A specialist maker of packing-line equipment, selling through dealers, needs a palletizing robot arm on its own pedestal, with a gripper for bags. Garden-soil and compost packers still stack by hand, which is slow and hurts backs. The robot takes filled bags off a roller conveyor and stacks them on pallets standing anywhere round it, in two shifts, in damp and gritty halls.

Dealers unload the arm with a fork-lift truck, install it and keep it running, so wearing items must come off with ordinary tools. The customer may later fit another tool. A bag must not fall if power or air fails. This is a premium machine: uptime counts for more than first cost, though cost is still watched. The control cabinet is separate and supplies three-phase power at 400 V; the hall supplies air at 6 bar.

| Need | Target or limit |
|---|---|
| Production | 400 a year |
| Payload, gripper included | 180 kg |
| Reach from the turning axis | 3,200 mm |
| Working directions | full turn |
| Bags | to 50 kg, 350 mm wide, 100 to 180 mm thick |
| Conveyor | rollers at 80 mm pitch; gaps 30 mm wide, 60 mm deep |
| Pallet | 1,200 × 1,000 mm, centre 2,000 mm from the axis |
| Stack height, pallet included | 2,000 mm |
| Rate | 500 bags an hour |
| Repeatability | ±0.5 mm |
| Arm without pedestal and gripper | 1,200 kg at most |
| Pedestal on the floor | within 1,400 × 1,400 mm |
| Tool face | ISO 9409-1-160-6-M10 |
| Protection of the electrics | IP65 |
| Hall temperature | 10 to 40 °C |

## Design

**What the bag asks of the arm**

A bag is always carried flat. It needs three movements of position and one turn about the vertical, so four driven axes are enough. A six-axis arm would need a pitch drive at the wrist that holds the load's overhang all day. If that drive weighs 30 kg, it costs the shoulder another 30 × 9.81 × 2.55 = 750 N m. I keep the wrist level with two parallelograms of rods instead.

The reach divides into 350 mm from the swing axis to the shoulder, a 1,250 link arm, a 1,300 forearm and 300 from wrist to tool. The shoulder is 750 above the base. To carry the farthest bag, about 2,345 mm from the axis, over a finished stack, the wrist must be some 2,834 mm above the floor. With the base on the floor that is 2,686 mm from the shoulder, and the two links together give 2,550. A pedestal 800 mm high brings it to 2,126.

**Holding up the load**

Because the wrist only translates, payload and wrist load the drives as if they hung at the wrist pivot. At full reach that is (180 + 60) × 9.81 × 2.55 = 6,000 N m at the shoulder. By estimate the links add 3,400, which makes 9,400. One servo motor of 27 N m through 200:1 at 80 % gives 4,300 continuously.

A drive twice the size would put its mass and heat into every machine. A steel spring is the other way, but it would have to rise from 21 to 32 kN over 273 mm. That stores 12.5 kJ, which at 700 N/mm² shear takes about 63 kg of wire. I choose a hydraulic cylinder with two gas accumulators, about 55 kg in all. Its bore is 60 and its rod 35, so 173 bar on 1,865 mm² pulls 32 kN. With the arm level this acts 206 mm from the shoulder and gives about 6,500 N m after friction, leaving the drive 2,900. If the gas is lost, the motor's 70 N m brake through 200:1 still holds 14,000 N m, and a pressure switch stops the robot.

The elbow needs 240 × 9.81 × 1.3 = 3,060 N m, plus some 250 for the forearm. Its reducer is rated for 3,700, so the margin is thin but real. The swing carries no weight in torque. Its peak of 12,000 N m on an estimated 3,500 kg m² gives 3.4 rad/s², so a quarter turn at up to 105°/s takes 1.4 s. The flange axis has 1,050 N m peak for roughly 11 kg m².

All four reducers are bought two-stage cycloidal units. They share the load over many pins, which suits hard stops and keeps play small. The swing unit is hollow for the cables. Three axes share one motor size, so a dealer stocks one spare.

**Rods that must not pass dead centre**

The overhanging load turns the wrist with about 680 N m. The upper rod's cranks are 415 forward and 260 up, so it reaches dead centre with the forearm 32° above level. At my limit of 9° its lever is still 192 mm and its force 3.5 kN. The 70 × 40 × 3 aluminium tube buckles at about 66 kN. The rear rod's lever is never under 151 mm.

A hard stop for the rising forearm would send its blow through this linkage. I use a two-channel inductive switch that the lever's rim trips at 10°. The price is an overrun of up to 15° while the brakes act. With a trip at 20° that could end at 35°, 3° past dead centre, and after a controller fault tip a loaded wrist through it. The linkage would then have to be checked. The early trip puts my limit at 9°, which costs later tools some height; stacking needs only 5°. 10 + 15 = 25° stays 7° short of dead centre, but with shoulder and elbow both at full speed the forearm rises at 95 + 95 = 190°/s and 7° last 0.04 s, so the overrun must be measured that way before release. If it exceeds 15°, the speeds have to come down.

**More than a full turn, with a stop**

Two fixed dampers, 145 mm long on a 360 radius, would take 46° out of the circle. So a peg under the column pushes a loose finger that trails 17° either way before it meets a damper. The axis works through ±185°. The damper crumples at 65 kN over 100 mm and absorbs 6.5 kJ against the axis's estimated 5.9. The peg then sees 77 kN at 131 mm from its seat, about 300 N/mm² on its 70 mm diameter, hence 42CrMo4. Shoulder and folded elbow have similar single-use dampers, of 4.5 and 1.2 kJ against an estimated 4.4 and 1.2. That is too close, and a drive that still pushes adds 12,000 × 0.1 / 0.36 = 3.3 kJ on the swing. All three need more stroke, or less speed near their ends.

**Castings, plates and turned pieces**

Base, column and link arm are ductile iron, sand-cast over cores. They are hollow, curved bodies with many bosses, and at 400 a year the patterns pay. They get 2° of draft on most faces and 3 mm for machining. The link arm's waist is about 266 × 149 with 11 mm walls.

Forearm, lever, rear rod, wrist housing and trunnion bracket are cast in A356. A forearm of the same shape in iron would weigh 2.6 times as much, at the far end of the arm. Its wall is 8 mm. From 580 mm outward the side walls are 12 and 16, because the core windows and the cable hole weaken them there.

The pedestal is sawn tube and laser-cut plate, welded, with its seat milled afterwards. Pins, flanges and hubs are turned. Pinions are hobbed and case-hardened; their flanks stay as hobbed, which may cost some noise.

**Holding a bag**

Suction is unsure on dusty, vented film. I use two forks of seven 16 mm tines at 80 pitch, which pass between the rollers. Shut, they leave 424 mm between their upright legs, and the side pads leave 388. Opening through 40° dips the tips 41 mm below the bag, so the robot releases just above the stack and lets the bag drop. A 63 mm cylinder gives 1,870 N on an 85 mm lever. A pilot-operated check valve on each cylinder traps its air if the supply fails. The top pad presses from above over a stroke of 150.

**Cables, assembly, service**

Thirteen lines rise through an 80 mm tube on the swing axis. They are clamped about 0.9 m apart, so they twist by about 205° per metre at most. A hand hole in the column faces the upper clamp. Motor and signal lines for the elbow and wrist run inside the link arm; the tool hose runs outside, where it can be changed.

The swing reducer is bolted under the column, and both go onto the base, which is then set on the pedestal. Link arm, forearm, wrist, rods, counterbalance and gripper follow. Motors come off from outside. The gripper comes off whole, through driver holes in its top plate. Two pockets take a truck's forks with the link arm leaning right back.

**Check against the brief**

- Production: castings, turned pieces and plates suit 400 a year. Cost: not costed.
- Payload: met on continuous torque at full reach, shoulder 2,900 of 4,300 N m and elbow 3,300 of 3,700, on estimated link masses. The castings' strength and stiffness under it are to be tested.
- Reach: met, 350 + 1,250 + 1,300 + 300 = 3,200 mm. Full turn: met, ±185°.
- Bags and conveyor: size met, 388 mm between pads and 62 to 212 mm under the top pad; tines fit the gaps. Grip on a 50 kg bag: to be tested.
- Pallet and stack: met. From bottom layer to top, the forearm stays between about 90° below and 5° above level.
- Rate: to be tested. Two quarter turns take 2.8 of the 7.2 s at peak torque. With the root-mean-square torque over the cycle kept to the swing's continuous 4,400 N m, at full load and reach both ways, they take about 3.8.
- Repeatability: to be tested.
- Life in two shifts, damp and grit: not shown. Reducers, bearings and castings have to be worked out for the cycle's loads, and the seals tried in grit.
- Ordinary tools: motors, dampers and gripper unscrew; the pressed-in pivot bearings are still to be tried.
- Mass: missed. The arm's pieces add up to about 1,414 kg against 1,200, so the 1,730 kg budgeted for the whole machine is exceeded too; the iron column and base are where to save. Between them they must lose about 214 kg, and their walls have to be worked out anew for strength and stiffness. If that can't be done, would the buyer take a heavier arm?
- Pedestal: met, 1,240 mm square. Static tipping of about 12 kN m over anchor rows 1,140 apart is 10.5 kN, before the machine's own weight helps. The shoulder's stop alone gives 90 kN × 0.225 m = 20 kN m, so the anchors must yet be worked out for a crash.
- Tool face: met, six M10 on a 160 mm circle and a 100 mm pilot.
- IP65: not yet met. The connector box has gaskets, sealed sockets and a cable transit. The link arm's junction box needs a lid gasket and hose seals, which aren't in the model yet; after that, all the electrics are to be tested.
- Temperature: to be tested. I estimate 252 bar with the gas at 55 °C, under a 290 bar bursting disc.
- Power or air failure: brakes and check valves are provided; to be tested with a full bag.

Two more weak spots: some shrinkage is likely in the base's rim and the column's ring, so feeders and chills have to be worked out for them, and first castings need ultrasonic checks there. And a hard bump on the truck may bend the upper wall of a fork pocket. So the pockets' walls are 8 mm thick, which bears (8/5)² = 2.6 times the load of 5 mm in bending, and a bump test with the arm aboard must show that this is enough.

I haven't yet put the lighter castings into the model that follows. They hold up its release, unless the buyer accepts the weight. The end stops and the junction box's seals, which are also still to be mended, hold it up in any case.

design.py (build123d, millimetres) builds the pieces and their assembly, and ends with product, the parts list, where each made piece names the folder of its shop programs. Part 1 of 6:

FILE: design.py
"""Four-axis palletizing robot, 180 kg and 3200 mm reach, on its pedestal, with a fork gripper for bags."""

import math
from bisect import bisect
from functools import cache
from itertools import accumulate
from typing import NamedTuple

from build123d import *


# ---------------------------------------------------------------- kinds of sizes
class Holes(NamedTuple):
    """Equal holes. The normal of their face points out of the metal."""
    on: Plane
    at: list
    d: float
    depth: float
    kind: str = "drilled"  # or tapped, reamed
    through: bool = True
    pitch: float = 0  # of a fine thread
    sink: float = 0  # the diameter of a countersink


class Seat(NamedTuple):
    """A milled round face or bore: its floor, its diameter, and how high it is cleared."""
    on: Plane
    d: float
    height: float
    opening: float = 0  # the hole that is there before
    lead_in: bool = False
    at: tuple = ((0, 0),)
    island: float = 0  # a journal that stays standing in it


class Flat(NamedTuple):
    """A milled rectangular face."""
    on: Plane
    length: float
    width: float
    height: float
    corner: float = 10


class Thread(NamedTuple):
    """A turned thread, from its free end to its relief."""
    d: float
    pitch: float
    start: float
    end: float
    male: bool = True


class Bolts(NamedTuple):
    circle: float
    count: int
    size: float
    first: float = 0

    @property
    def at(self):
        return [polar(self.circle / 2, self.first + 360 * k / self.count) for k in range(self.count)]


class Reducer(NamedTuple):
    """A two-stage cycloidal reducer. Heights run from the carrier's face toward the spur gears."""
    rim: float
    pilot: float
    hub: float
    bore: float
    case: tuple
    flange: tuple
    discs: tuple
    gears: tuple
    case_bolts: Bolts
    hub_bolts: Bolts
    pins: Bolts
    eccentricity: float
    race: float
    journal: float
    cam: float
    module: float
    sun: int
    planet: int
    shift: float
    face_ring: float
    case_slip: float
    hub_slip: float

    @property
    def cranks(self):
        return Bolts(self.module * (self.sun + self.planet), 3, self.journal)


class Motor(NamedTuple):
    """A servo motor. Its flange lies on z = 0 and its shaft points down."""
    square: float
    corner: float
    flange: float
    body: float
    length: float
    pilot: float
    bolts: Bolts
    shaft: float
    shaft_length: float
    key: tuple  # DIN 6885: width, and the depth in the hub
    plugs: float  # the height of its two plugs


class Pinion(NamedTuple):
    """Heights are those of its motor."""
    motor: Motor
    module: float
    teeth: int
    shift: float
    face: tuple
    hub: float
    steps: list
    set_screw: float


class Pivot(NamedTuple):
    """A pin with a pair of tapered roller bearings. Heights run from the face of the link that holds the pin."""
    pin: float
    race: float
    eye: float  # the width of the eye that holds the bearings
    boss: float
    thread: float
    cap_bolts: Bolts
    seal: tuple  # the spacer that it runs on, the lip that it sits in, width
    cap_gap: float = 0  # under the cap's flange, so that its spigot clamps outer rings that slide in
    nipple_sink: float = 0  # into the pin's head, where a rod passes over it

    @property
    def head_bolts(self):
        return Bolts(self.pin + 16, 2, 6, 90)


class Damper(NamedTuple):
    """A crash damper with a domed cap. It crumples at an even force, and is then renewed."""
    d: float
    length: float
    stroke: float
    kilonewtons: float


class Stop(NamedTuple):
    """A damper on a circle about a joint. It lies square to its striker at half its stroke."""
    damper: Damper
    joint: Plane  # square to the joint's axis, through the damper's
    radius: float
    touch: float  # the striker's angle when they meet
    sense: int  # in which it then turns
    flank: float = 0  # half its width

    @property
    def plan(self):
        """At the damper's foot: x runs outward, y along the blow."""
        turned = math.asin(self.damper.stroke / 2 / self.radius)
        foot = (self.flank + DAMPER_DOME - self.damper.stroke / 2) / math.cos(turned) - DAMPER_DOME + self.damper.length
        return Plane(self.joint.location * Rot(0, 0, self.touch + self.sense * math.degrees(turned)) * Rot(90 - 90 * self.sense, 0, 0) * Pos(self.radius, foot))

    @property
    def seat(self):
        return Plane(self.plan.origin, self.plan.x_dir, -self.plan.y_dir)

    @property
    def thread(self):
        return tapped(self.seat, CENTRE, DAMPER_STUD[0])

    def face(self, length, shift=0):
        """The flank of a cutter mills the seat."""
        depth = self.damper.d / 2 + 2
        return Flat(Plane(self.plan.from_local_coords((shift, -12)), self.plan.x_dir, self.joint.z_dir).offset(-depth), length, 24, 2 * depth + 2)


def polar(radius, degrees):
    return radius * math.cos(math.radians(degrees)), radius * math.sin(math.radians(degrees))


def grid(xs, ys):
    return [(x, y) for x in xs for y in ys]


def both(size):
    return -size, size


def up(z, x=0, y=0):
    return Plane((x, y, z), (1, 0, 0), (0, 0, 1))


def down(z, x=0, y=0):
    return Plane((x, y, z), (1, 0, 0), (0, 0, -1))


def near(y, x=0, z=0):
    return Plane((x, y, z), (1, 0, 0), (0, -1, 0))


def far(y, x=0, z=0):
    return Plane((x, y, z), (1, 0, 0), (0, 1, 0))


def front(x, y=0, z=0):
    return Plane((x, y, z), (0, 1, 0), (1, 0, 0))


def rear(x, y=0, z=0):
    return Plane((x, y, z), (0, 1, 0), (-1, 0, 0))


def radial(radius, degrees, z, rise=0):
    """A face on a cylinder about z, or on a cone whose normal rises by so many degrees."""
    out, lift = polar(1, rise)
    return Plane((*polar(radius, degrees), z), (*polar(1, degrees + 90), 0), (*polar(out, degrees), lift))


def clear(on, at, size, depth):
    return Holes(on, at, CLEARANCE[size], depth)


def tapped(on, at, size, depth=0, through=False, pitch=0):
    return Holes(on, at, size, depth or 2 * size, "tapped", through, pitch)


def reamed(on, at, d, depth, through=True):
    return Holes(on, at, d, depth, "reamed", through)


def notch(on):
    """The cone that a zeroing cartridge's feeler drops into"""
    return Holes(on, CENTRE, 2, 4, through=False, sink=5)


def eye_threads(on, at=((0, 0),)):
    """For lifting eye bolts DIN 580 M16, of 700 kg each"""
    return tapped(on, at, 16, 30)


def grease_way(head, tip):
    """Grease goes from a nipple in a pin's head to the room behind its tip, through the bearing and out at the seal."""
    half = math.ceil((tip.origin.Z - head.origin.Z) / 2)
    return [*(Holes(on, CENTRE, 9, half) for on in (head, tip)), tapped(head, CENTRE, SMALL_PLUG[0], 10, pitch=SMALL_PLUG[1])]


def head_threads(on, pivot):
    """In the face that a pin's head is screwed to."""
    return tapped(on, pivot.head_bolts.at, pivot.head_bolts.size, 14)


# ---------------------------------------------------------------- shop standards
PITCH = {3: 0.5, 4: 0.7, 5: 0.8, 6: 1, 8: 1.25, 10: 1.5, 12: 1.75, 14: 2, 16: 2, 20: 2.5, 24: 3}
TAP_DRILL = {3: 2.5, 4: 3.3, 5: 4.2, 6: 5, 8: 6.8, 10: 8.5, 12: 10.2, 14: 12, 16: 14, 20: 17.5, 24: 21}
CLEARANCE = {3: 3.4, 4: 4.5, 5: 5.5, 6: 6.6, 8: 9, 10: 11, 12: 13.5, 14: 15.5, 16: 17.5, 20: 22, 24: 26}
CENTRE = [(0, 0)]
STOCK = 3  # left on castings for machining
DRAFT = 2
CAST_EDGE = 5  # chamfer on the edges of cores and large bosses
DRILL_POINT = 0.3  # its height, times the diameter
TUBE_CORNER = 8
EDGE = 0.6  # chamfer on turned edges
LEAD_IN = 1  # chamfer at the mouth of milled seats
EDGE_BREAK = 0.5  # chamfer on the cut edges of milled plates and bars that are too large to tumble
DEBURR = 0.3  # on those of large sheets and of the fork pockets, which are filed and brushed by hand before their coat
SLIP = 0.04  # off a spigot's diameter
PRESS = 0.03  # on the diameter of a bearing's journal, or off that of its seat
PIN_PRESS = 0.06  # on the diameter of a pin that is pressed into a casting
PILOT_SLIP = 0.02  # off each pilot that centres a pinion or the centre gear in its reducer
LARGE_SLIP = 0.2  # off the diameter of any other pilot of a reducer, or of a loose flange
PLAY = 0.1  # on the diameter, of large spigots and between the moving parts of bought units
CORD, CORD_GROOVE = 3, (4.2, 2.5)  # O-rings; their groove's width and depth
FIXTURE = 6.6  # holes by which large iron and steel pieces are screwed to the machine table

# ---------------------------------------------------------------- axes
PEDESTAL_HEIGHT = 800
SHOULDER = (350, 750)
ARM_LENGTH = 1250
FOREARM_LENGTH = 1300
WRIST_OUT, WRIST_DOWN = 300, 225
REAR_CRANK = (-340, 180)  # from shoulder and elbow to the rear rod's pins
UPPER_CRANK = (415, 260)  # from elbow and wrist pivot to the upper rod's pins
ROD_FOOT = (SHOULDER[0] + REAR_CRANK[0], SHOULDER[1] + REAR_CRANK[1])
TRUNNION = (-416, 670)
BALANCE_CRANK = (-222, 0)
BALANCE_Y = -252
SWING_RANGE, SHOULDER_RANGE, ELBOW_RANGE, FLANGE_RANGE = both(185), (-129, 0), (-9, 161), both(350)  # in the controller's angles
SWING, LEAN, RISE, TWIST = 11, 1, 1.5, -9

# ---------------------------------------------------------------- drives
SWING_GEAR = Reducer(520, 440, 370, 92, (14, 140), (80, 118), (62, 106), (144, 168), Bolts(484, 16, 12, 11.25), Bolts(300, 12, 16, 15), Bolts(392, 48, 12), 2.5, 416, 40, 60, 2, 60, 60, 0, 100, PILOT_SLIP, LARGE_SLIP)
SHOULDER_GEAR = Reducer(370, 320, 255, 36, (10, 114), (50, 80), (52, 84), (118, 138), Bolts(345, 16, 12, 11.25), Bolts(215, 12, 16, 15), Bolts(276, 40, 10), 1.5, 296, 30, 44, 1.25, 15, 75, 0.3, 238, LARGE_SLIP, PILOT_SLIP)
ELBOW_GEAR = SHOULDER_GEAR._replace(rim=295, pilot=245, hub=195, flange=(44, 71), case_bolts=Bolts(270, 16, 12, 11.25), hub_bolts=Bolts(160, 12, 14, 15), pins=Bolts(212, 40, 8), race=226, face_ring=60,
                                    case_slip=PILOT_SLIP, hub_slip=LARGE_SLIP)
WRIST_GEAR = Reducer(195, 155, 120, 26, (7, 64), (24, 42), (30, 48), (67, 78), Bolts(177, 12, 8, 15), Bolts(70, 8, 10), Bolts(130, 36, 5), 1, 140, 14, 22, 1, 21, 42, 0, 40, PILOT_SLIP, PILOT_SLIP)
CENTRE_GEAR_TEETH, CENTRE_GEAR_FACE, CENTRE_JOURNAL = 129, (175, 205), (124, 229)
CENTRE_BEARING = (110, 140, 16)  # 61822-2RS: it lies above the oil, and has its own grease; it is pressed onto the centre gear, and slides into the column
TUBE_SEAL = (90, 110, 12)
MAIN_MOTOR = Motor(190, 240, 18, 176, 310, 180, Bolts(215, 4, 12, 45), 32, 58, (10, 3.3), 235)  # IEC 60072 flange FF215
WRIST_MOTOR = Motor(116, 150, 12, 104, 175, 110, Bolts(130, 4, 8, 45), 19, 40, (6, 2.8), 66)  # IEC 60072 flange FF130
MOTOR_PILOT_DEPTH = 4
PINION_GAP = 5  # between a motor's flange and its pinion
DISC_GAP = 0.3  # on each side of a cycloidal disc
BACKLASH = 0.08  # times the module, on each wheel
SWING_PINION = Pinion(MAIN_MOTOR, 3, 31, 0, (-67, -35), 60, [(60, -35)], -20)
ARM_PINION = Pinion(MAIN_MOTOR, SHOULDER_GEAR.module, SHOULDER_GEAR.sun, SHOULDER_GEAR.shift, (-260, -236), 50, [(22, -216), (30, -216), (30, -72), (50, -72)], -11)
WRIST_PINION = Pinion(WRIST_MOTOR, WRIST_GEAR.module, WRIST_GEAR.sun, 0, (-81, -67), 35, [(23, -50), (35, -50)], -11)
ARM_SEAL, WRIST_SEAL = (ARM_PINION.hub, 68, 8), (WRIST_PINION.hub, 47, 7)  # DIN 3760
SEAL_Z = -20  # under a motor's flange; there the pinion's hub has 60 HRC and is plunge-ground
OIL_PLUG = (16, 1.5, 12)  # DIN 908: thread, pitch, length
SMALL_PLUG = (10, 1, 8)  # DIN 906, and the grease nipples of DIN 71412
CARTRIDGE, FEELER, FEELER_REACH, FEELER_GAP = 12, 6, 120, 2  # zeroing cartridges: thread; the feeler's diameter, its length at rest, and how far it then clears its notch
NOTCH_HEIGHT, NOTCH_SEAT = 80, (12, 16)
NOTCH_POST = [(0, 1 - NOTCH_SEAT[1]), (NOTCH_SEAT[0] + PIN_PRESS / 2, 1 - NOTCH_SEAT[1]), (NOTCH_SEAT[0] + PIN_PRESS / 2, 0), (16, 0), (16, NOTCH_HEIGHT), (0, NOTCH_HEIGHT)]
NOTCH_POST_HOLES = [notch(up(NOTCH_HEIGHT))]
# Each end stop takes its axis at full speed, reach and load: 5.9 kJ on the swing, 4.4 on the shoulder, 1.2 on the elbow. No drive's peak torque crumples its damper
SWING_DAMPER, SHOULDER_DAMPER, ELBOW_DAMPER = Damper(56, 145, 100, 65), Damper(56, 80, 50, 90), Damper(40, 34, 12, 100)
DAMPER_DOME, DAMPER_STUD, STOP_MARGIN = 50, (12, 20), 1.5  # the cap's radius; thread and length; degrees from the end of a range to its damper
HOSE, HOLDER_HEIGHT = 34, 32  # the tool hose, and its middle above a holder's foot

# ---------------------------------------------------------------- harness
POWER, WRIST_POWER, SIGNAL, AIR, AIR_TUBE, EARTH_WIRE, SENSOR, LEAD = 14, 11, 8, 12, 6, 5, 5, 4
LINES = {"swing": (POWER, 7.5, -7), "shoulder": (POWER, 22, -7), "elbow": (POWER, -7, -7), "flange": (WRIST_POWER, -20, -7),
         "swing resolver": (SIGNAL, 2, 5), "shoulder resolver": (SIGNAL, 10.5, 5), "elbow resolver": (SIGNAL, -6.5, 5), "flange resolver": (SIGNAL, -15, 5),
         "oil switch": (SIGNAL, -23.5, 5), "tool": (SIGNAL, 6, 13), "air": (AIR, 21, 7), "earth": (EARTH_WIRE, -6, 13), "rise switch": (SENSOR, -13, 13)}  # diameter, and place in the bundle
CLAMP_BORE, CLAMP_LENGTH, CLAMP_HEIGHT, CLAMP_FOOT, CLAMP_SPREAD = 76, 30, 50, 10, 1.15  # the lines lie so much further apart in a clamp's insert
CLAMP_SCREWS = grid([0], both(26))
CONDUIT_LINES = {"elbow": (6.5, 0), "flange": (-7.5, 0), "elbow resolver": (-2, 10.5), "flange resolver": (-2, -10.5), "earth": (6.5, 11), "rise switch": (6.5, -11)}  # their places in the arm's conduit
CONDUIT_CLAMP, CONDUIT_SCREWS, STAR = (72, 50, HOLDER_HEIGHT), grid(both(26), [0]), 16  # two halves grip two ends of conduit, and squeeze a rubber star onto the lines between them
FITTING, FITTING_STAR, FITTING_TOP = (36, 2, 12), 8, 46  # a conduit fitting with such a star: thread, pitch, length; heights
CLEAT, CLEAT_BORES = (44, 20, 22), {WRIST_POWER: -12, SIGNAL: 12}
EARTH_HEIGHT = 18

# ---------------------------------------------------------------- passive pivots
ROD_PIVOT = Pivot(40, 68, 56, 96, 35, Bolts(82, 4, 5, 45), (50, 58, 4))
WRIST_PIVOT = Pivot(50, 80, 132, 122, 45, Bolts(107, 4, 5, 45), (60, 70, 5), cap_gap=0.5, nipple_sink=5)
NIPPLE_RECESS = 20
EYE_GAP, EYE_LIP, CAP_SPIGOT, CAP_THICKNESS, PIN_HEAD, NUT_PITCH = 8, 6, 10, 7, 8, 1.5
BEARING_START = EYE_GAP + EYE_LIP
HOST = 50  # thickness of the bosses that hold a pin

# ---------------------------------------------------------------- pedestal
PEDESTAL_WIDTH, PEDESTAL_TOP = 1050, 25
PEDESTAL_SEAT = PEDESTAL_TOP - 2  # the robot's seat is milled after welding
PEDESTAL_FOOT = (1240, 720, 20)  # outside, opening, thickness
POST, POST_WALL, POST_INSET = 140, 6, 8
RAIL, RAIL_WALL = 60, 5
PANEL = 2
POST_LENGTH = PEDESTAL_HEIGHT - PEDESTAL_SEAT - PEDESTAL_FOOT[2]
POST_AT = PEDESTAL_WIDTH / 2 - POST_INSET - POST / 2
RAIL_LENGTH = 2 * POST_AT - POST
RAIL_FACE = POST_AT + POST / 2 - 14
PANEL_SCREWS = grid(both(335), both(POST_LENGTH / 2 - RAIL / 2))
ANCHOR_RADIUS, ANCHOR_ANGLES = 459, [45 + 90 * k + side for k in range(4) for side in both(9)]
ANCHORS = [polar(ANCHOR_RADIUS, angle) for angle in ANCHOR_ANGLES]
BASE_PINS = grid([0], both(455))
PEDESTAL_EARTH = up(PEDESTAL_SEAT, -300, 130)
PEDESTAL_FIXTURE = Holes(up(PEDESTAL_TOP), grid(both(POST_AT), both(POST_AT)), FIXTURE, PEDESTAL_TOP)
PEDESTAL_TOP_CUTS = [Seat(up(PEDESTAL_SEAT), 990, PEDESTAL_TOP - PEDESTAL_SEAT, 596), Flat(up(PEDESTAL_SEAT, -495), 100, 330, PEDESTAL_TOP - PEDESTAL_SEAT)]
PEDESTAL_TOP_HOLES = [tapped(up(PEDESTAL_SEAT), ANCHORS, 24, PEDESTAL_SEAT, True), reamed(up(PEDESTAL_SEAT), BASE_PINS, 20, PEDESTAL_SEAT), tapped(PEDESTAL_EARTH, CENTRE, 6, PEDESTAL_SEAT, True),
                      eye_threads(up(PEDESTAL_TOP), grid(both(410), both(410)))._replace(depth=PEDESTAL_TOP, through=True)]
FOOT_FIXTURE = PEDESTAL_FIXTURE._replace(on=up(PEDESTAL_FOOT[2]), depth=PEDESTAL_FOOT[2])  # the posts cover them
FLOOR_ANCHORS = grid(both(570), both(400)) + grid(both(400), both(570))  # for resin anchors M24, which are set with the floor
RAIL_HOLES = [tapped(near(-RAIL / 2), grid(both(335), [0]), 5, RAIL_WALL, True)]

# ---------------------------------------------------------------- base
SWING_Z = 215  # the swing reducer's carrier face
NECK_UNDERSIDE = 180
COVER_FOOT, COVER_TOP, COVER_RADIUS, COVER_SLOPE, COVER_SHEET, COVER_HOLE = 132, 338, 423, 12.5, 2, 716
SHELF_TOP, SHELF_UNDERSIDE, ANCHOR_SEAT = 62, 46, 42
# The swing's stop: a peg under the column pushes a finger, which trails round the base's neck on a ring, against one of two dampers
STOP_Z, STOP_RADIUS, NECK_TOP, NECK_JOURNAL = 203, 305, SWING_Z + 8, 400
FINGER_RING, FINGER_REACH, FINGER_PLATE, FINGER_PLAY, FINGER_HALF, FINGER_SWING = 460, 390, 25, 0.6, 6, 17  # the last two in degrees
SWING_STOPS = [Stop(SWING_DAMPER, up(STOP_Z + FINGER_PLATE / 2), 360, side * (180 - FINGER_SWING - FINGER_HALF), -side) for side in both(1)]
SWING_LUG, LUG_FOOT, LUG_TOP = [(-35, -6), (27, -6), (-15, 100), (-80, 100)], 155, 246
BASE_EYES = Seat(up(194), 48, STOCK, at=Bolts(560, 3, 0).at)
SWING_GAUGE = up(446, *polar(352, 85))
SWING_NOTCH = SWING_GAUGE.offset(-FEELER_REACH - FEELER_GAP - NOTCH_HEIGHT)
SWING_DRAIN, DRAIN_BORE, DRAIN_RING = 90, 12, 20  # so far off the axis, through the carrier and the base's neck
BASE_CLAMP, BASE_EARTH = Plane((-270, 0, 135), (0, 1, 0), (0, 0, -1)), down(135, -330, 90)


def cover_radius(z):
    """Inside the conical cover."""
    return COVER_RADIUS - (z - COVER_FOOT) * math.tan(math.radians(COVER_SLOPE))


BASE_OUTSIDE = [(0, -STOCK), (972, -STOCK), (966, 54), (884, 62), (860, 130), (2 * cover_radius(130), 130), (2 * cover_radius(162), 162), (420, 170), (412, NECK_TOP + STOCK), (0, NECK_TOP + STOCK)]
BASE_INSIDE = [(0, -40), (850, -40), (854, -STOCK), (850, 36), (816, 56), (812, 112), (780, 146), (384, 155), (376, NECK_UNDERSIDE - STOCK), (98, NECK_UNDERSIDE - STOCK), (92, 260), (0, 260)]
BASE_RIB = [(186, 165), (186, 120), (400, 50), (420, 50), (410, 150)]
BASE_SHELF = (-520, 200, 310)  # middle, length, width
BOX_SCREWS = grid((-570, -490), both(80))
BOX_WAY = (-525, 80)  # where the cables go down, and the hole's diameter
COVER_SCREWS = [radial(cover_radius(146), 60 * k + 30, 146, COVER_SLOPE) for k in range(6)]
COVER_SEAM = 0.2  # degrees between its two halves, which come off sideways
TUBE_FLANGE = (116, 5)
BASE_FIXTURE = Holes(up(170), Bolts(600, 4, 0, 45).at, FIXTURE, 30)
ANCHOR_FACES = Seat(up(ANCHOR_SEAT), 51, STOCK, at=ANCHORS)
SWING_STOP_FACES = [stop.face(96) for stop in SWING_STOPS]
BASE_CUTS = [
    Seat(down(0), 990, STOCK, 840), Flat(down(0, BASE_SHELF[0] - 5), 240, 340, STOCK), Seat(down(NECK_UNDERSIDE), 340, STOCK, 88), Seat(down(SHELF_UNDERSIDE), 24, STOCK, at=BOX_SCREWS),
    Seat(BASE_CLAMP, 92, STOCK), Seat(BASE_EARTH, 32, STOCK),
    Seat(up(NECK_TOP), 430, STOCK, 88), Seat(up(SWING_Z), SWING_GEAR.hub, NECK_TOP - SWING_Z, 88, True), Seat(up(SWING_Z - TUBE_FLANGE[1]), TUBE_FLANGE[0], TUBE_FLANGE[1], 88, True),
    Seat(up(STOP_Z), NECK_JOURNAL + 40, NECK_TOP - STOP_Z, island=NECK_JOURNAL), Seat(SWING_NOTCH, 38, STOCK),
    ANCHOR_FACES, *SWING_STOP_FACES, BASE_EYES, Flat(up(SHELF_TOP, -540), 180, 330, STOCK), Seat(up(SHELF_UNDERSIDE - 5, BOX_WAY[0]), BOX_WAY[1] + 12, 21, 0, True)]
BASE_HOLES = [
    clear(up(ANCHOR_SEAT), ANCHORS, 24, ANCHOR_SEAT), reamed(down(0), BASE_PINS, 20, 26, False), clear(up(SWING_Z), SWING_GEAR.hub_bolts.at, 16, SWING_Z - NECK_UNDERSIDE),
    *(stop.thread for stop in SWING_STOPS), eye_threads(BASE_EYES.on, BASE_EYES.at), reamed(SWING_NOTCH, CENTRE, *NOTCH_SEAT, False), tapped(BASE_CLAMP, CLAMP_SCREWS, 8, 14), tapped(BASE_EARTH, CENTRE, 6),
    tapped(down(NECK_UNDERSIDE, 0, SWING_DRAIN), CENTRE, OIL_PLUG[0], SWING_Z - NECK_UNDERSIDE, True, OIL_PLUG[1]),
    clear(up(SHELF_TOP), BOX_SCREWS, 6, SHELF_TOP - SHELF_UNDERSIDE), *(tapped(on, CENTRE, 6) for on in COVER_SCREWS)]
COVER_HOLES = [clear(on.offset(COVER_SHEET), CENTRE, 6, COVER_SHEET) for on in COVER_SCREWS[:3]]
TUBE_BORE, TUBE_LENGTH = 80, 248
CABLE_TUBE = [(TUBE_BORE, -TUBE_FLANGE[1]), (TUBE_FLANGE[0] - LARGE_SLIP, -TUBE_FLANGE[1]), (TUBE_FLANGE[0] - LARGE_SLIP, 0), (TUBE_SEAL[0], 0), (TUBE_SEAL[0], TUBE_LENGTH), (TUBE_BORE, TUBE_LENGTH)]

# ---------------------------------------------------------------- connector box
BOX_OUTLINE = [(-605, SHELF_TOP), (-452, SHELF_TOP), (-408, 245), (-555, 245), (-605, 185)]
BOX_WIDTH, BOX_WALL, BOX_FLOOR, LID = 290, 5, 10, 5
GASKET, GASKET_GAP = 3, 2.4  # under each lid, free and squeezed; with the sealed sockets and the cable transit the box is IP65
LID_SCREWS = [(-596, 73), (-527, 73), (-459, 73), (-439.5, 154.5), (-420, 236), (-485, 236), (-551, 236), (-596, 182)]
MOTOR_SOCKET = rear(BOX_OUTLINE[0][0], 0, 128)
MOTOR_SOCKET_SCREWS, SOCKET_WINDOW = grid(both(65), both(16)), Flat(MOTOR_SOCKET.offset(-BOX_WALL - 1), 112, 35, BOX_WALL + 1, 3)  # screws and panel cut-out of housing size 24 B
SOCKET_WAYS, SOCKET_BACK = grid((-42, -14, 14, 42), [0]), 18  # its four modules, and how far they reach in
ROUND_SOCKETS = grid([-516], (80, -90))
AIR_INLET = (-440, -110)
EARTH = (-570, -42)
BOX_TOP = BOX_OUTLINE[2][1]
BOX_CUTS = [Seat(down(SHELF_TOP + 2 * BOX_FLOOR, BOX_WAY[0]), BOX_WAY[1], 2 * BOX_FLOOR, 0, True), SOCKET_WINDOW]
BOX_HOLES = [
    tapped(near(-BOX_WIDTH / 2), LID_SCREWS, 5, 12), tapped(far(BOX_WIDTH / 2), [(x, -z) for x, z in LID_SCREWS], 5, 12), tapped(down(SHELF_TOP), [*BOX_SCREWS, (EARTH[0], -EARTH[1])], 6, BOX_FLOOR, True),
    tapped(MOTOR_SOCKET, MOTOR_SOCKET_SCREWS, 4, BOX_WALL, True), tapped(up(BOX_TOP), ROUND_SOCKETS, 20, BOX_WALL, True, 1.5), tapped(up(BOX_TOP), [AIR_INLET], 16, BOX_WALL, True, 1.5)]
BOARD, BOARD_AT, BOARD_STANDOFF = (116, 100, 1.6), (-520, 142), 12
BOARD_HOLES = grid(both(52), both(44))
BOARD_PLUGS, BOARD_PLUG_HEIGHT = [*grid((-42, -14, 14, 42), [-30]), (25, 40)], 10  # four resolvers, and the cabinet

# ---------------------------------------------------------------- column
COLUMN_FACE = SWING_Z + SWING_GEAR.flange[1]
COLUMN_RIM = 345
CHAMBER_TOP = 428
SWING_MOTOR, SWING_MOTOR_Z = (-144, 192), 456
SHOULDER_Y, SHOULDER_WEB, SHOULDER_BACK, SHOULDER_MOTOR_Y = -70, -25, 25, 50  # carrier face, bolt heads, barrel face, motor face
ROD_FOOT_Y = (-88, 42)
TRUNNION_GAP, TRUNNION_SEAT, YOKE = 27, 54, (80, 250, 110)
TRUNNION_Y = (BALANCE_Y - YOKE[1] / 2 - TRUNNION_GAP, BALANCE_Y + YOKE[1] / 2 + TRUNNION_GAP)
TURNTABLE = [(0, COLUMN_FACE - STOCK), (530, COLUMN_FACE - STOCK), (534, COLUMN_RIM), (756, COLUMN_RIM), (756, 372), (722, 386), (690, 440), (636, 449), (0, 449)]
TURNTABLE_RIDGE, ROOF_DRAFT = 447.5, 1.2
CABLE_DOME = [(0, 430), (214, 430), (196, 500), (160, 580), (90, 618), (0, 624)]
SHOULDER_BARREL = [(0, SHOULDER_Y - 6), (404, SHOULDER_Y - 6), (410, 0), (407, SHOULDER_BACK + STOCK), (0, SHOULDER_BACK + STOCK)]
UPRIGHT = [(-450, 610, 730, -70, 28), (-400, 500, 764, -86, 36), (-300, 405, 822, -92, 39), (-170, 400, 895, -92, 39), (-110, 400, 950, -90, 39), (0, 400, 1002, -86, 39),
           (70, 400, 1014, -82, 38), (140, 400, 995, -76, 34), (250, 400, 940, -72, 24), (340, 400, 930, -72, 22), (400, 455, 915, -70, 22), (450, 540, 890, -68, 20), (515, 650, 840, -62, 18)]  # x, z0, z1, y0, y1
UPRIGHT_ROOM = [(-388, 516, 748, -46, 20), (-345, 476, 776, -68, 24), (-290, 452, 810, -79, 26), (-170, 450, 878, -79, 26), (-110, 450, 930, -77, 26), (0, 450, 985, -73, 26), (70, 450, 998, -69, 25), (140, 450, 978, -63, 21),
                (250, 450, 900, -59, 11), (345, 454, 884, -58, 9), (420, 520, 860, -55, 6)]
CRADLE = [(-495, -518, -112, 408, 452), (-440, -530, -90, 385, 453.5), (-380, -535, -50, 358, 455), (-250, -539, -30, 352, 458), (0, -545, -20, 346, 464), (45, -520, -40, 356, 452)]  # y, x0, x1, z0, z1
CRADLE_ROOM = [(-436, -508, -112, 400, 438), (-380, -520, -66, 372, 441), (-250, -524, -48, 366, 443), (20, -524, -190, 362, 446)]
CRADLE_KEEL = [(-492, -355, -317, 400, 440), (-445, -358, -314, 354, 442), (-150, -365, -307, 347, 444)]
CRADLE_RIB, CRADLE_RIB_PLAN = ((-160, 434), (-12, 362)), [(-190, -494), (-116, -494), (10, -378), (10, -290), (-190, -290)]  # it runs from the cradle's corner down to the turntable's rim
COLUMN_HOLDER = radial(356.9, -12, 400, 16.5)
HAND_HOLE, HAND_HOLE_BORE, HAND_COVER, HAND_COVER_BOLTS = far(42, -50, 780), 130, (180, 5), Bolts(158, 3, 6, 60)
COLUMN_CLAMP = HAND_HOLE.offset(-108)  # the harness's upper clamp stands on the wall across from the hand hole, with all its screws toward it
COLUMN_CLAMP_FACE = Seat(COLUMN_CLAMP, 90, STOCK)
GREASE_WAY = Holes(far(42, *TRUNNION), CENTRE, 25, 15)  # a grease gun reaches the far trunnion's nipple through it
COLUMN_EYES, COLUMN_CLEAT = [up(z, *polar(243, angle)) for angle, z in ((70, 440), (-60, 440), (-120, 451))], up(440, 56, -238)
BUTTRESS = [(0, 90, 340, 400, 600), (60, 100, 325, 402, 540), (140, 115, 295, 404, 475), (215, 135, 250, 406, 436)]
BUTTRESS_ROOM = [(-10, 122, 306, 454, 580), (60, 124, 300, 453, 524), (125, 150, 262, 450, 470)]
DOME_FLOOR = 468
CHAMBER_MOUTH, CHAMBER = SWING_GEAR.pilot - 2 * STOCK, 456  # above the reducer's screws its wall is cored out to 40
GEAR_CHAMBER = [(0, 300), (CHAMBER_MOUTH, 300), (CHAMBER_MOUTH, 365), (CHAMBER, 376), (CHAMBER, CHAMBER_TOP), (86, CHAMBER_TOP), (86, DOME_FLOOR), (170, DOME_FLOOR), (136, 570), (70, 604), (0, 608)]
RIM_POCKET = [(536, 300), (716, 300), (716, 366), (694, 378), (666, 428), (536, 429)]
HARNESS_WINDOW, MOTOR_WINDOW, WINDOW = (140, 505), (12, 525), 84
CRADLE_TOP, BRACKET_FOOT, BRACKET_OUTSIDE = 450, 520, -495
BRACKET_SCREWS = grid((-480, -360, -290, -165), [-470])
BRACKET_PINS, BRACKET_PIN = grid((-438, -204), [-470]), (16, 90)  # reamed with the two trunnions in line
FLANGE_BOLTS = Bolts(278, 8, 10, 22.5)
FLANGE_PILOT, FLANGE_SPIGOT = 256, 12
SWING_MOTOR_RING, SWING_MOTOR_RING_Z = 114, SWING_MOTOR_Z - 6
# The shoulder's stops: a striker on the link arm meets a damper on one of two lugs of the column
STOP_CIRCLE, STOP_Y, STRIKER, STRIKER_ANGLE, STRIKER_OVER = 225, -110, (54, 80), 150, 20  # it reaches so far past the damper's axis
STRIKER_Y = STOP_Y + STRIKER_OVER
SHOULDER_STOPS = [Stop(SHOULDER_DAMPER, near(STOP_Y, *SHOULDER), STOP_CIRCLE, STRIKER_ANGLE - 90 - end + sense * STOP_MARGIN, sense, STRIKER[1] / 2) for end, sense in zip(SHOULDER_RANGE, (1, -1))]
SHOULDER_LUG, SHOULDER_LUG_TOP = [(-80, -9), (30, -9), (30, 8), (12, 39), (-135, 100), (-150, 70)], 30
LUG_POST, LUG_POST_AT = 76, SHOULDER_STOPS[0].plan.from_local_coords((-15, 10))  # it ties the rear lug to the far wall
SHOULDER_STOP_FACES = [stop.face(124, -12) for stop in SHOULDER_STOPS]
FAR_POCKET_FACES = Seat(far(375, 0, 408), 64, STOCK, at=grid(both(140), [0]))
SWING_PLUGS, SWING_PLUG_Z = [(40, 180), (-20, -170)], SWING_GAUGE.origin.Z  # one fills and one vents
SHOULDER_GAUGE = far(STRIKER_Y + FEELER_GAP + FEELER_REACH, *(a + b for a, b in zip(SHOULDER, polar(STOP_CIRCLE, STRIKER_ANGLE))))  # its notch is in the link arm's striker
PEG, PEG_TIP, PEG_SEAT, PEG_BOSS, PEG_Z = 70, (48, 50), 85, 112, COLUMN_RIM + 2  # a crumpling damper puts 300 N/mm2 on the peg and 180 on its seat
PEG_DROP = PEG_Z - STOP_Z + 3
STOP_PEG = [(0, -PEG_DROP), (PEG_TIP[0], -PEG_DROP), (PEG_TIP[0], PEG_TIP[1] - PEG_DROP), (PEG, PEG_TIP[1] + 20 - PEG_DROP), (PEG, -5), (PEG + 4, -5), (PEG + 4, 0), (PEG + PIN_PRESS, 0),
            (PEG + PIN_PRESS, PEG_SEAT - 2), (0, PEG_SEAT - 2)]
PEG_CUTS = [Seat(down(PEG_Z, STOP_RADIUS), PEG + 18, PEG_Z - COLUMN_FACE), Seat(down(PEG_Z + PEG_SEAT, STOP_RADIUS), PEG, PEG_SEAT, 0, True)]
COLUMN_FIXTURE = Holes(up(448), [polar(305, a) for a in (-75, -50, 65, 168)], FIXTURE, 40)
COLUMN_FAR_TOP = [
    Seat(up(SWING_PLUG_Z), 44, STOCK + 4, at=[(SWING_GAUGE.origin.X, SWING_GAUGE.origin.Y), SWING_PLUGS[0]]), Seat(up(SWING_MOTOR_Z, *SWING_MOTOR), 256, STOCK + 6),
    Seat(up(SWING_MOTOR_Z - MOTOR_PILOT_DEPTH, *SWING_MOTOR), MAIN_MOTOR.pilot, MOTOR_PILOT_DEPTH, 0, True), Seat(up(SWING_MOTOR_RING_Z, *SWING_MOTOR), SWING_MOTOR_RING + 2 * CORD, 2),
    Seat(up(SWING_MOTOR_RING_Z - 4, *SWING_MOTOR), 104, 4), Seat(COLUMN_EYES[0], 40, 8)]
COLUMN_NEAR_TOP = [Flat(up(CRADLE_TOP, -315, -450), 480, 100, 5), Seat(up(SWING_PLUG_Z, *SWING_PLUGS[1]), 44, STOCK + 4), *(Seat(on, 40, 8) for on in COLUMN_EYES[1:]), Seat(COLUMN_CLEAT, 52, 8)]
COLUMN_CUTS = [
    *COLUMN_FAR_TOP, *COLUMN_NEAR_TOP,
    Seat(down(COLUMN_FACE), 550, STOCK, 420), Seat(down(COLUMN_FACE + 24), SWING_GEAR.pilot, 24, 430, True), *PEG_CUTS,
    Seat(down(CHAMBER_TOP + CENTRE_BEARING[2]), CENTRE_BEARING[1] + PILOT_SLIP, CENTRE_BEARING[2], 84, True), Seat(down(CHAMBER_TOP + CENTRE_BEARING[2] + 2), 130, 2, 84),
    Seat(down(CHAMBER_TOP + CENTRE_BEARING[2] + 2 + TUBE_SEAL[2]), TUBE_SEAL[1], TUBE_SEAL[2], 84, True), Seat(down(470), 94, 12, 84),
    Seat(near(SHOULDER_Y, *SHOULDER), SHOULDER_GEAR.hub, 6, 0, True), *SHOULDER_STOP_FACES, COLUMN_CLAMP_FACE, FAR_POCKET_FACES,
    Seat(near(TRUNNION_Y[1], *TRUNNION), 190, STOCK), Seat(near(ROD_FOOT_Y[0], *ROD_FOOT), 104, STOCK),
    Seat(far(SHOULDER_BACK, *SHOULDER), 304, STOCK + 1, 244), Seat(SHOULDER_GAUGE, 42, STOCK), Seat(HAND_HOLE, HAND_COVER[0] + 12, STOCK, HAND_HOLE_BORE - 10),
    Seat(far(SHOULDER_BACK - FLANGE_SPIGOT - 1, *SHOULDER), FLANGE_PILOT, FLANGE_SPIGOT + 1, 240, True), Seat(far(SHOULDER_WEB, *SHOULDER), 241, STOCK), Seat(far(ROD_FOOT_Y[1], *ROD_FOOT), 104, STOCK)]
COLUMN_HOLES = [
    tapped(down(COLUMN_FACE), SWING_GEAR.case_bolts.at, 12, 26), tapped(up(SWING_MOTOR_Z, *SWING_MOTOR), MAIN_MOTOR.bolts.at, 12, 20),
    tapped(up(CRADLE_TOP), BRACKET_SCREWS, 16, 24), tapped(up(SWING_PLUG_Z), SWING_PLUGS, OIL_PLUG[0], SWING_PLUG_Z - CHAMBER_TOP, True, OIL_PLUG[1]),
    *(holes for on, depth in ((SWING_GAUGE, 84), (SHOULDER_GAUGE, 112)) for holes in (Holes(on, CENTRE, TAP_DRILL[CARTRIDGE], depth), tapped(on, CENTRE, CARTRIDGE, 16))),
    reamed(up(CRADLE_TOP), BRACKET_PINS, BRACKET_PIN[0], 22, False), tapped(HAND_HOLE, HAND_COVER_BOLTS.at, HAND_COVER_BOLTS.size, 18, True), tapped(COLUMN_HOLDER, CENTRE, 8, 18, True),
    clear(near(SHOULDER_Y, *SHOULDER), SHOULDER_GEAR.hub_bolts.at, 16, SHOULDER_WEB - SHOULDER_Y), Holes(near(SHOULDER_Y, *SHOULDER), CENTRE, 40, SHOULDER_WEB - SHOULDER_Y),
    *map(eye_threads, COLUMN_EYES), tapped(FAR_POCKET_FACES.on, FAR_POCKET_FACES.at, 20, 36), tapped(COLUMN_CLAMP, CLAMP_SCREWS, 8, 13), tapped(COLUMN_CLEAT, CENTRE, 6), GREASE_WAY,
    *(stop.thread for stop in SHOULDER_STOPS), reamed(near(ROD_FOOT_Y[0]), [ROD_FOOT], ROD_PIVOT.pin, ROD_FOOT_Y[1] - ROD_FOOT_Y[0]),
    tapped(far(SHOULDER_BACK, *SHOULDER), FLANGE_BOLTS.at, FLANGE_BOLTS.size), head_threads(near(ROD_FOOT_Y[0], *ROD_FOOT), ROD_PIVOT), reamed(near(TRUNNION_Y[1]), [TRUNNION], ROD_PIVOT.pin, TRUNNION_SEAT)]


def motor_recess(motor, seal):
    """The top of a motor flange's section, from the motor's face inward: pilot, seal bore, passage."""
    floor = SEAL_Z - seal[2]
    return [(motor.pilot, 0), (motor.pilot, -MOTOR_PILOT_DEPTH), (seal[1], -MOTOR_PILOT_DEPTH), (seal[1], floor), (seal[0] + 6, floor)]


# Motor flanges have the motor's face at z = 0
SHOULDER_FLANGE_DEPTH = SHOULDER_MOTOR_Y - SHOULDER_BACK
SHOULDER_FLANGE_END, SHOULDER_RING_Z = -SHOULDER_FLANGE_DEPTH - FLANGE_SPIGOT, -SHOULDER_FLANGE_DEPTH - FLANGE_SPIGOT / 2
SHOULDER_FLANGE = [(56, SHOULDER_FLANGE_END), (FLANGE_PILOT - PILOT_SLIP, SHOULDER_FLANGE_END), (FLANGE_PILOT - PILOT_SLIP, -SHOULDER_FLANGE_DEPTH), (297, -SHOULDER_FLANGE_DEPTH), (297, 0), *motor_recess(MAIN_MOTOR, ARM_SEAL)]
SHOULDER_PLUGS = grid([0], both(110))
SHOULDER_FLANGE_HOLES = [clear(up(0), FLANGE_BOLTS.at, FLANGE_BOLTS.size, SHOULDER_FLANGE_DEPTH), tapped(up(0), MAIN_MOTOR.bolts.at, 12, 20), tapped(up(0), SHOULDER_PLUGS, OIL_PLUG[0], -SHOULDER_FLANGE_END, True, OIL_PLUG[1])]

# ---------------------------------------------------------------- trunnion bracket and fork pockets
BRACKET_PLATE = 42
BRACKET_OUTLINE = [(-528, CRADLE_TOP + 6), (-114, CRADLE_TOP + 6), (-114, 525), (-255, 565), (-400, 768), (-452, 768), (-534, 540)]
BRACKET_FOOT_X = (-532, -108)
BRACKET_POCKETS = grid(range(-470, -160, 100), [486])
# A fork-lift truck carries the robot by two pockets, with the link arm leaning right back; its centre of gravity then lies between them
POCKET, POCKET_WALL, POCKET_PLATE, POCKET_X, POCKET_Z = (420, 150, 100), 8, 15, -323, 572
POCKET_BOLTS, SPARE_HOLES = grid([POCKET_X + x for x in both(75)], [490]), grid((-432, -282, -132), [490])
NEAR_PLATE = ((-478, -90), (455, 615))
FAR_PLATE = (both(175), (378, NEAR_PLATE[1][1]))
BRACKET_CUTS = [Flat(near(BRACKET_OUTSIDE, -320, 485), 450, 110, STOCK), Flat(near(-452, -320, BRACKET_FOOT + 12), 450, 24, 46), Flat(down(CRADLE_TOP, -320, -450), 450, 120, STOCK + 1),
                Seat(far(TRUNNION_Y[0], *TRUNNION), 90, STOCK), Flat(far(TRUNNION_Y[0], -320, 485), 450, 100, STOCK)]
BRACKET_HOLES = [clear(up(BRACKET_FOOT), BRACKET_SCREWS, 16, BRACKET_FOOT - CRADLE_TOP), reamed(far(TRUNNION_Y[0], *TRUNNION), CENTRE, ROD_PIVOT.pin, TRUNNION_SEAT), tapped(near(BRACKET_OUTSIDE), POCKET_BOLTS, 20, 52, True),
                 reamed(up(BRACKET_FOOT), BRACKET_PINS, BRACKET_PIN[0], BRACKET_FOOT - CRADLE_TOP)]
TRUNNION_SEAL, TRUNNION_SINK = (50, ROD_PIVOT.race, 8), 9  # the bearings lie so deep in the yoke, behind their seals
TRUNNION_BEARING = (ROD_PIVOT.pin, ROD_PIVOT.race, 38)  # SL18 5008: its cylindrical rollers need no setting, and its ribs guide the yoke, each bearing one way
TRUNNION_COLLAR = TRUNNION_GAP + TRUNNION_SINK
TRUNNION_TIP, YOKE_SEAT = TRUNNION_COLLAR + TRUNNION_BEARING[2] - 1, TRUNNION_SINK + TRUNNION_BEARING[2]
TRUNNION_PIN = [(0, -TRUNNION_SEAT), (ROD_PIVOT.pin + PIN_PRESS, -TRUNNION_SEAT), (ROD_PIVOT.pin + PIN_PRESS, 0), (TRUNNION_SEAL[0], 0), (TRUNNION_SEAL[0], TRUNNION_COLLAR),
                (ROD_PIVOT.pin - PILOT_SLIP, TRUNNION_COLLAR), (ROD_PIVOT.pin - PILOT_SLIP, TRUNNION_TIP), (0, TRUNNION_TIP)]
TRUNNION_PIN_HOLES = grease_way(down(-TRUNNION_SEAT), up(TRUNNION_TIP))

# ---------------------------------------------------------------- counterbalance; z runs from the trunnions toward the eye
# In bar. Filled with the link arm upright, it has 173 with the arm level, 225 after a fast move and 252 at 55 C. A fast return chills the gas: that leaves 86, and 83 in a hall 10 K cooler
PRECHARGE, FILL_PRESSURE, SWITCH_PRESSURE, BURST_PRESSURE = 85, 112, 65, 290
DRUM, DRUM_SHEET, DRUM_Z, DRUM_HOLE = 280, 1.5, (-145, 390), 54
DRUM_BAND, MANIFOLD_FACE = 286, 420  # the manifold's rim stands out as a band in front of the drum
DRUM_END = [(0, 0), (116, 0), (DRUM / 2 - 2 * DRUM_SHEET, 21), (DRUM / 2 - 2 * DRUM_SHEET, 45)]  # inside, as radius and height
DRUM_END_Z, DRUM_VENT = -170, 8
BORE, PISTON_ROD = 60, 35
MANIFOLD_Z, GALLERY_Z, BARREL_END = 358, 399, 392
NOSE, NOSE_Z, NOSE_RING_Z = 74, 380, 386
BARREL = [(BORE, -58), (75, -58), (75, -38), (76 - SLIP, -38), (76 - SLIP, YOKE[0] / 2), (85, YOKE[0] / 2), (85, MANIFOLD_Z), (80, MANIFOLD_Z), (80, NOSE_Z - 3), (NOSE - SLIP, NOSE_Z - 3),
          (NOSE - SLIP, BARREL_END - 1), (BORE, BARREL_END - 1)]
BARREL_THREADS = [Thread(75, 2, -58, -42), Thread(80, 2, NOSE_Z - 3, MANIFOLD_Z + 4)]
ROD_GUIDE, ROD_SEAL, ROD_WIPER, MANIFOLD_END = (PISTON_ROD + PLAY, 50, 15), (PISTON_ROD, 45, 8), (PISTON_ROD, 45, 7), 444
GUIDE_Z, ROD_LAND, OIL_ROOM_Z = 410, PISTON_ROD + 0.5, 404.5  # the guide is pressed against a shoulder, and a circlip stands behind it
GUIDE_CLIP = (53, 2.15, 2)  # DIN 472 50 x 2: its groove's diameter and width, and its thickness
GUIDE_CLIP_GROOVE = (GUIDE_CLIP[0], GUIDE_Z - GUIDE_CLIP[1], GUIDE_Z)
ROD_SEAL_Z = (GUIDE_Z + ROD_GUIDE[2], GUIDE_Z + ROD_GUIDE[2] + ROD_SEAL[2])
WIPER_Z = MANIFOLD_END - ROD_WIPER[2]
MANIFOLD_RIM = DRUM - 2 * DRUM_SHEET - LARGE_SLIP

MANIFOLD = [(80, MANIFOLD_Z), (MANIFOLD_RIM, MANIFOLD_Z), (MANIFOLD_RIM, DRUM_Z[1]), (DRUM_BAND, DRUM_Z[1]), (DRUM_BAND, MANIFOLD_FACE), (90, MANIFOLD_FACE), (90, MANIFOLD_END), (ROD_WIPER[1], MANIFOLD_END),
            (ROD_WIPER[1], WIPER_Z), (ROD_LAND, WIPER_Z), (ROD_LAND, ROD_SEAL_Z[1]), (ROD_SEAL[1], ROD_SEAL_Z[1]), (ROD_SEAL[1], ROD_SEAL_Z[0]), (ROD_GUIDE[1], ROD_SEAL_Z[0]), (ROD_GUIDE[1], OIL_ROOM_Z),
            (54, OIL_ROOM_Z), (54, BARREL_END), (NOSE, BARREL_END), (NOSE, NOSE_Z), (80, NOSE_Z)]
MANIFOLD_THREAD = Thread(80, 2, MANIFOLD_Z, NOSE_Z - 4, False)
ACCUMULATORS, SAFETY_PORTS = grid(both(90), [0]), grid([0], both(90))  # the latter for the pressure switch and the bursting disc
DRUM_SCREW_Z = 374
GALLERIES = [radial(DRUM_BAND / 2, a, GALLERY_Z) for a in range(0, 360, 90)]
MANIFOLD_HOLES = [
    *(Holes(on, CENTRE, 9, 117) for on in GALLERIES), *(tapped(on, CENTRE, SMALL_PLUG[0], 12, pitch=SMALL_PLUG[1]) for on in GALLERIES),
    Holes(down(MANIFOLD_Z), ACCUMULATORS, 12, MANIFOLD_FACE - MANIFOLD_Z), tapped(down(MANIFOLD_Z), ACCUMULATORS, 18, 20, pitch=1.5),
    Holes(up(MANIFOLD_FACE), SAFETY_PORTS, 6, MANIFOLD_FACE - GALLERY_Z, through=False), tapped(up(MANIFOLD_FACE), ACCUMULATORS + SAFETY_PORTS, OIL_PLUG[0], 15, pitch=OIL_PLUG[1]),
    *(tapped(radial(DRUM / 2 - DRUM_SHEET, 45 + 90 * k, DRUM_SCREW_Z), CENTRE, 6) for k in range(4))]
YOKE_CUTS = [Seat(up(-YOKE[0] / 2 - 1), 76, YOKE[0] + 1, 0, True),
             *(s for on in (near(-YOKE[1] / 2), far(YOKE[1] / 2)) for s in (Seat(on.offset(-YOKE_SEAT), ROD_PIVOT.race - PRESS, YOKE_SEAT, 0, True), Seat(on.offset(-YOKE_SEAT - 2), ROD_PIVOT.race - 10, 2)))]
BALANCE_EYE_LENGTH, BALANCE_EYE_SHANK, ROD_LENGTH = 100, 50, 398  # with the link arm level, 66 of the stroke are left; its damper goes solid after 49
ROD = [(0, -ROD_LENGTH - 36), (24, -ROD_LENGTH - 36), (24, -ROD_LENGTH), (PISTON_ROD, -ROD_LENGTH), (PISTON_ROD, 0), (24, 0), (24, 36), (0, 36)]
ROD_THREADS = [Thread(24, 2, -ROD_LENGTH - 36, -ROD_LENGTH - 4), Thread(24, 2, 36, 4)]
PISTON = [(0, -58), (BORE - 0.6, -58), (BORE - 0.6, 0), (0, 0)]  # it rides on its two guide bands, clear of the bore
PISTON_SEAL, PISTON_SEAL_Z = (50, BORE, 8), -31
GUIDE_BAND, GUIDE_BAND_Z = (57, BORE - SLIP, 9.7), (-16, -50)  # strip off the roll, laid into its groove
PISTON_GROOVES = [(PISTON_SEAL[0], PISTON_SEAL_Z, PISTON_SEAL_Z + PISTON_SEAL[2] + 2 * PLAY), *((GUIDE_BAND[0], z, z + GUIDE_BAND[2] + PLAY) for z in GUIDE_BAND_Z)]
PISTON_HOLES = [tapped(up(0), CENTRE, 24, 40, pitch=2)]  # blind, so that no oil passes along the thread

# ---------------------------------------------------------------- link arm; its origin lies on the shoulder axis
ARM_FACE = SHOULDER_Y - SHOULDER_GEAR.flange[1]
ARM_PARTING = -270
ELBOW_Y, CUP_FLOOR = ARM_FACE - 6, -196
EAR_Y = BALANCE_Y - ROD_PIVOT.eye / 2 - EYE_GAP
ARM_BODY = [(0, -284, 186, -334, -162), (100, -254, 199, -335, -160), (215, -176, 200, -333, -160), (330, -134, 192, -330, -163), (480, -121, 179, -327, -168), (700, -116, 160, -322, -172),
            (950, -120, 146, -319, -170), (1100, -133, 145, -316, -163), (1250, -146, 146, -310, -158)]  # z, x0, x1, y0, y1
ARM_ROOM = [(-10, -120, 150, -320, -242), (100, -150, 180, -322, -232), (175, -150, 186, -322, -197), (260, -128, 186, -321, -175), (330, -121, 181, -319, -174), (480, -110, 168, -316, -179), (700, -105, 149, -311, -183),
            (950, -109, 135, -308, -181), (1060, -105, 118, -305, -184), (1120, -96, 108, -300, -194), (1190, -82, 90, -298, -205)]
ARM_DISH = [(0, -236), (250, -233), (334, -200), (340, -192), (378, -192), (382, ARM_FACE + STOCK), (0, ARM_FACE + STOCK)]
ARM_GEAR_ROOM = [(0, -214), (218, -214), (226, -183), (SHOULDER_GEAR.pilot - 2 * STOCK, -183), (SHOULDER_GEAR.pilot - 2 * STOCK, -130), (0, -130)]
ARM_HEAD = [(0, -320), (296, -320), (302, ARM_PARTING), (294, ARM_FACE + STOCK), (0, ARM_FACE + STOCK)]
ARM_CUP = [(0, -350), (226, -350), (228, -322), (214, CUP_FLOOR - STOCK), (0, CUP_FLOOR - STOCK)]
ARCH, ARCH_RADIUS = (15, -125), 205
EAR_ROOM = [(-166, -30), (-166, 60), (-142, 340), (-400, 340), (-400, -30)]
ARM_PAD_Y = -334
JUNCTION_AT, JUNCTION = (-2, 645), (116, 190, 70)
JUNCTION_PLATE_SCREWS = grid((-78, 80), (572, 722))
ARM_SPARE_PADS = grid((-50, 67), (392, 453)) + grid((-38, 62), [234]) + grid((-72, 66), [1075])  # tapped for a supplementary load
ARM_HOLDERS = [(14, 234), (-24, 1075)]
ARM_FIXTURE_AT = [(-76, 930), (120, 290), (90, 900), (-70, 310)]
ARM_FIXTURE = [Holes(near(-330), ARM_FIXTURE_AT, FIXTURE, 55), Holes(far(-160), [(x, -z) for x, z in ARM_FIXTURE_AT], FIXTURE, 60)]
DISH_Y, DISH_DRAIN = -244, (0, -92)  # the harness is clamped on the axis
DISH_CLAMP, DISH_BOSS = Plane(near(DISH_Y).location * Rot(0, 0, -10)), (90, 14)
DISH_RIB = ((50, -4), (166, -24))
STRIKER_ROOT = [(150, -74), (258, -47), (258, 47), (150, 62)]  # outward from the shoulder axis, and across
DISH_VENT = Plane(near(-236, -25, 72).location * Rot(9, 0, 0))  # with the link arm upright, it vents the reducer and shows its oil at four fifths
CUP_CLAMP = Plane(near(-278, 0, ARM_LENGTH).location * Rot(0, 0, -20) * Rot(25, 0, 0))  # a post on the elbow axis holds the harness clear of the cup's edges
ARM_EARTH = near(CUP_FLOOR, -20, ARM_LENGTH - 54)
# The elbow's stop: a striker on the forearm meets a damper on a lug, which stands on a rib across the link arm
ELBOW_STRIKER, ELBOW_MARGIN = (100, 60), 0.5  # the damper is spent before the wrist reaches the column
ELBOW_STOP = Stop(ELBOW_DAMPER, far(STOP_Y, 0, ARM_LENGTH), 215, ELBOW_RANGE[1] - 90 + ELBOW_MARGIN, 1, ELBOW_STRIKER[1] / 2)
ELBOW_LUG, ELBOW_RIB, ELBOW_RIB_Y = [(-29, -6), (29, -6), (29, 106), (-29, 106)], [(-32, -128), (32, -128), (32, 110), (-32, 110)], (-205, -140)
GAUGE_CIRCLE, GAUGE_EAR_ANGLE = 226, 5
GAUGE_EAR = (polar(GAUGE_CIRCLE, GAUGE_EAR_ANGLE)[0], ARM_LENGTH + polar(GAUGE_CIRCLE, GAUGE_EAR_ANGLE)[1])
GAUGE_EAR_Y = -284
ARM_EYE = up(ARM_LENGTH + 147, 0, -205)  # over the centre of gravity of link arm and reducer
ARM_EYE_FACE = Flat(far(ARM_EYE.origin.Y - 22, 0, ARM_EYE.origin.Z + 12), 84, 24, 80)
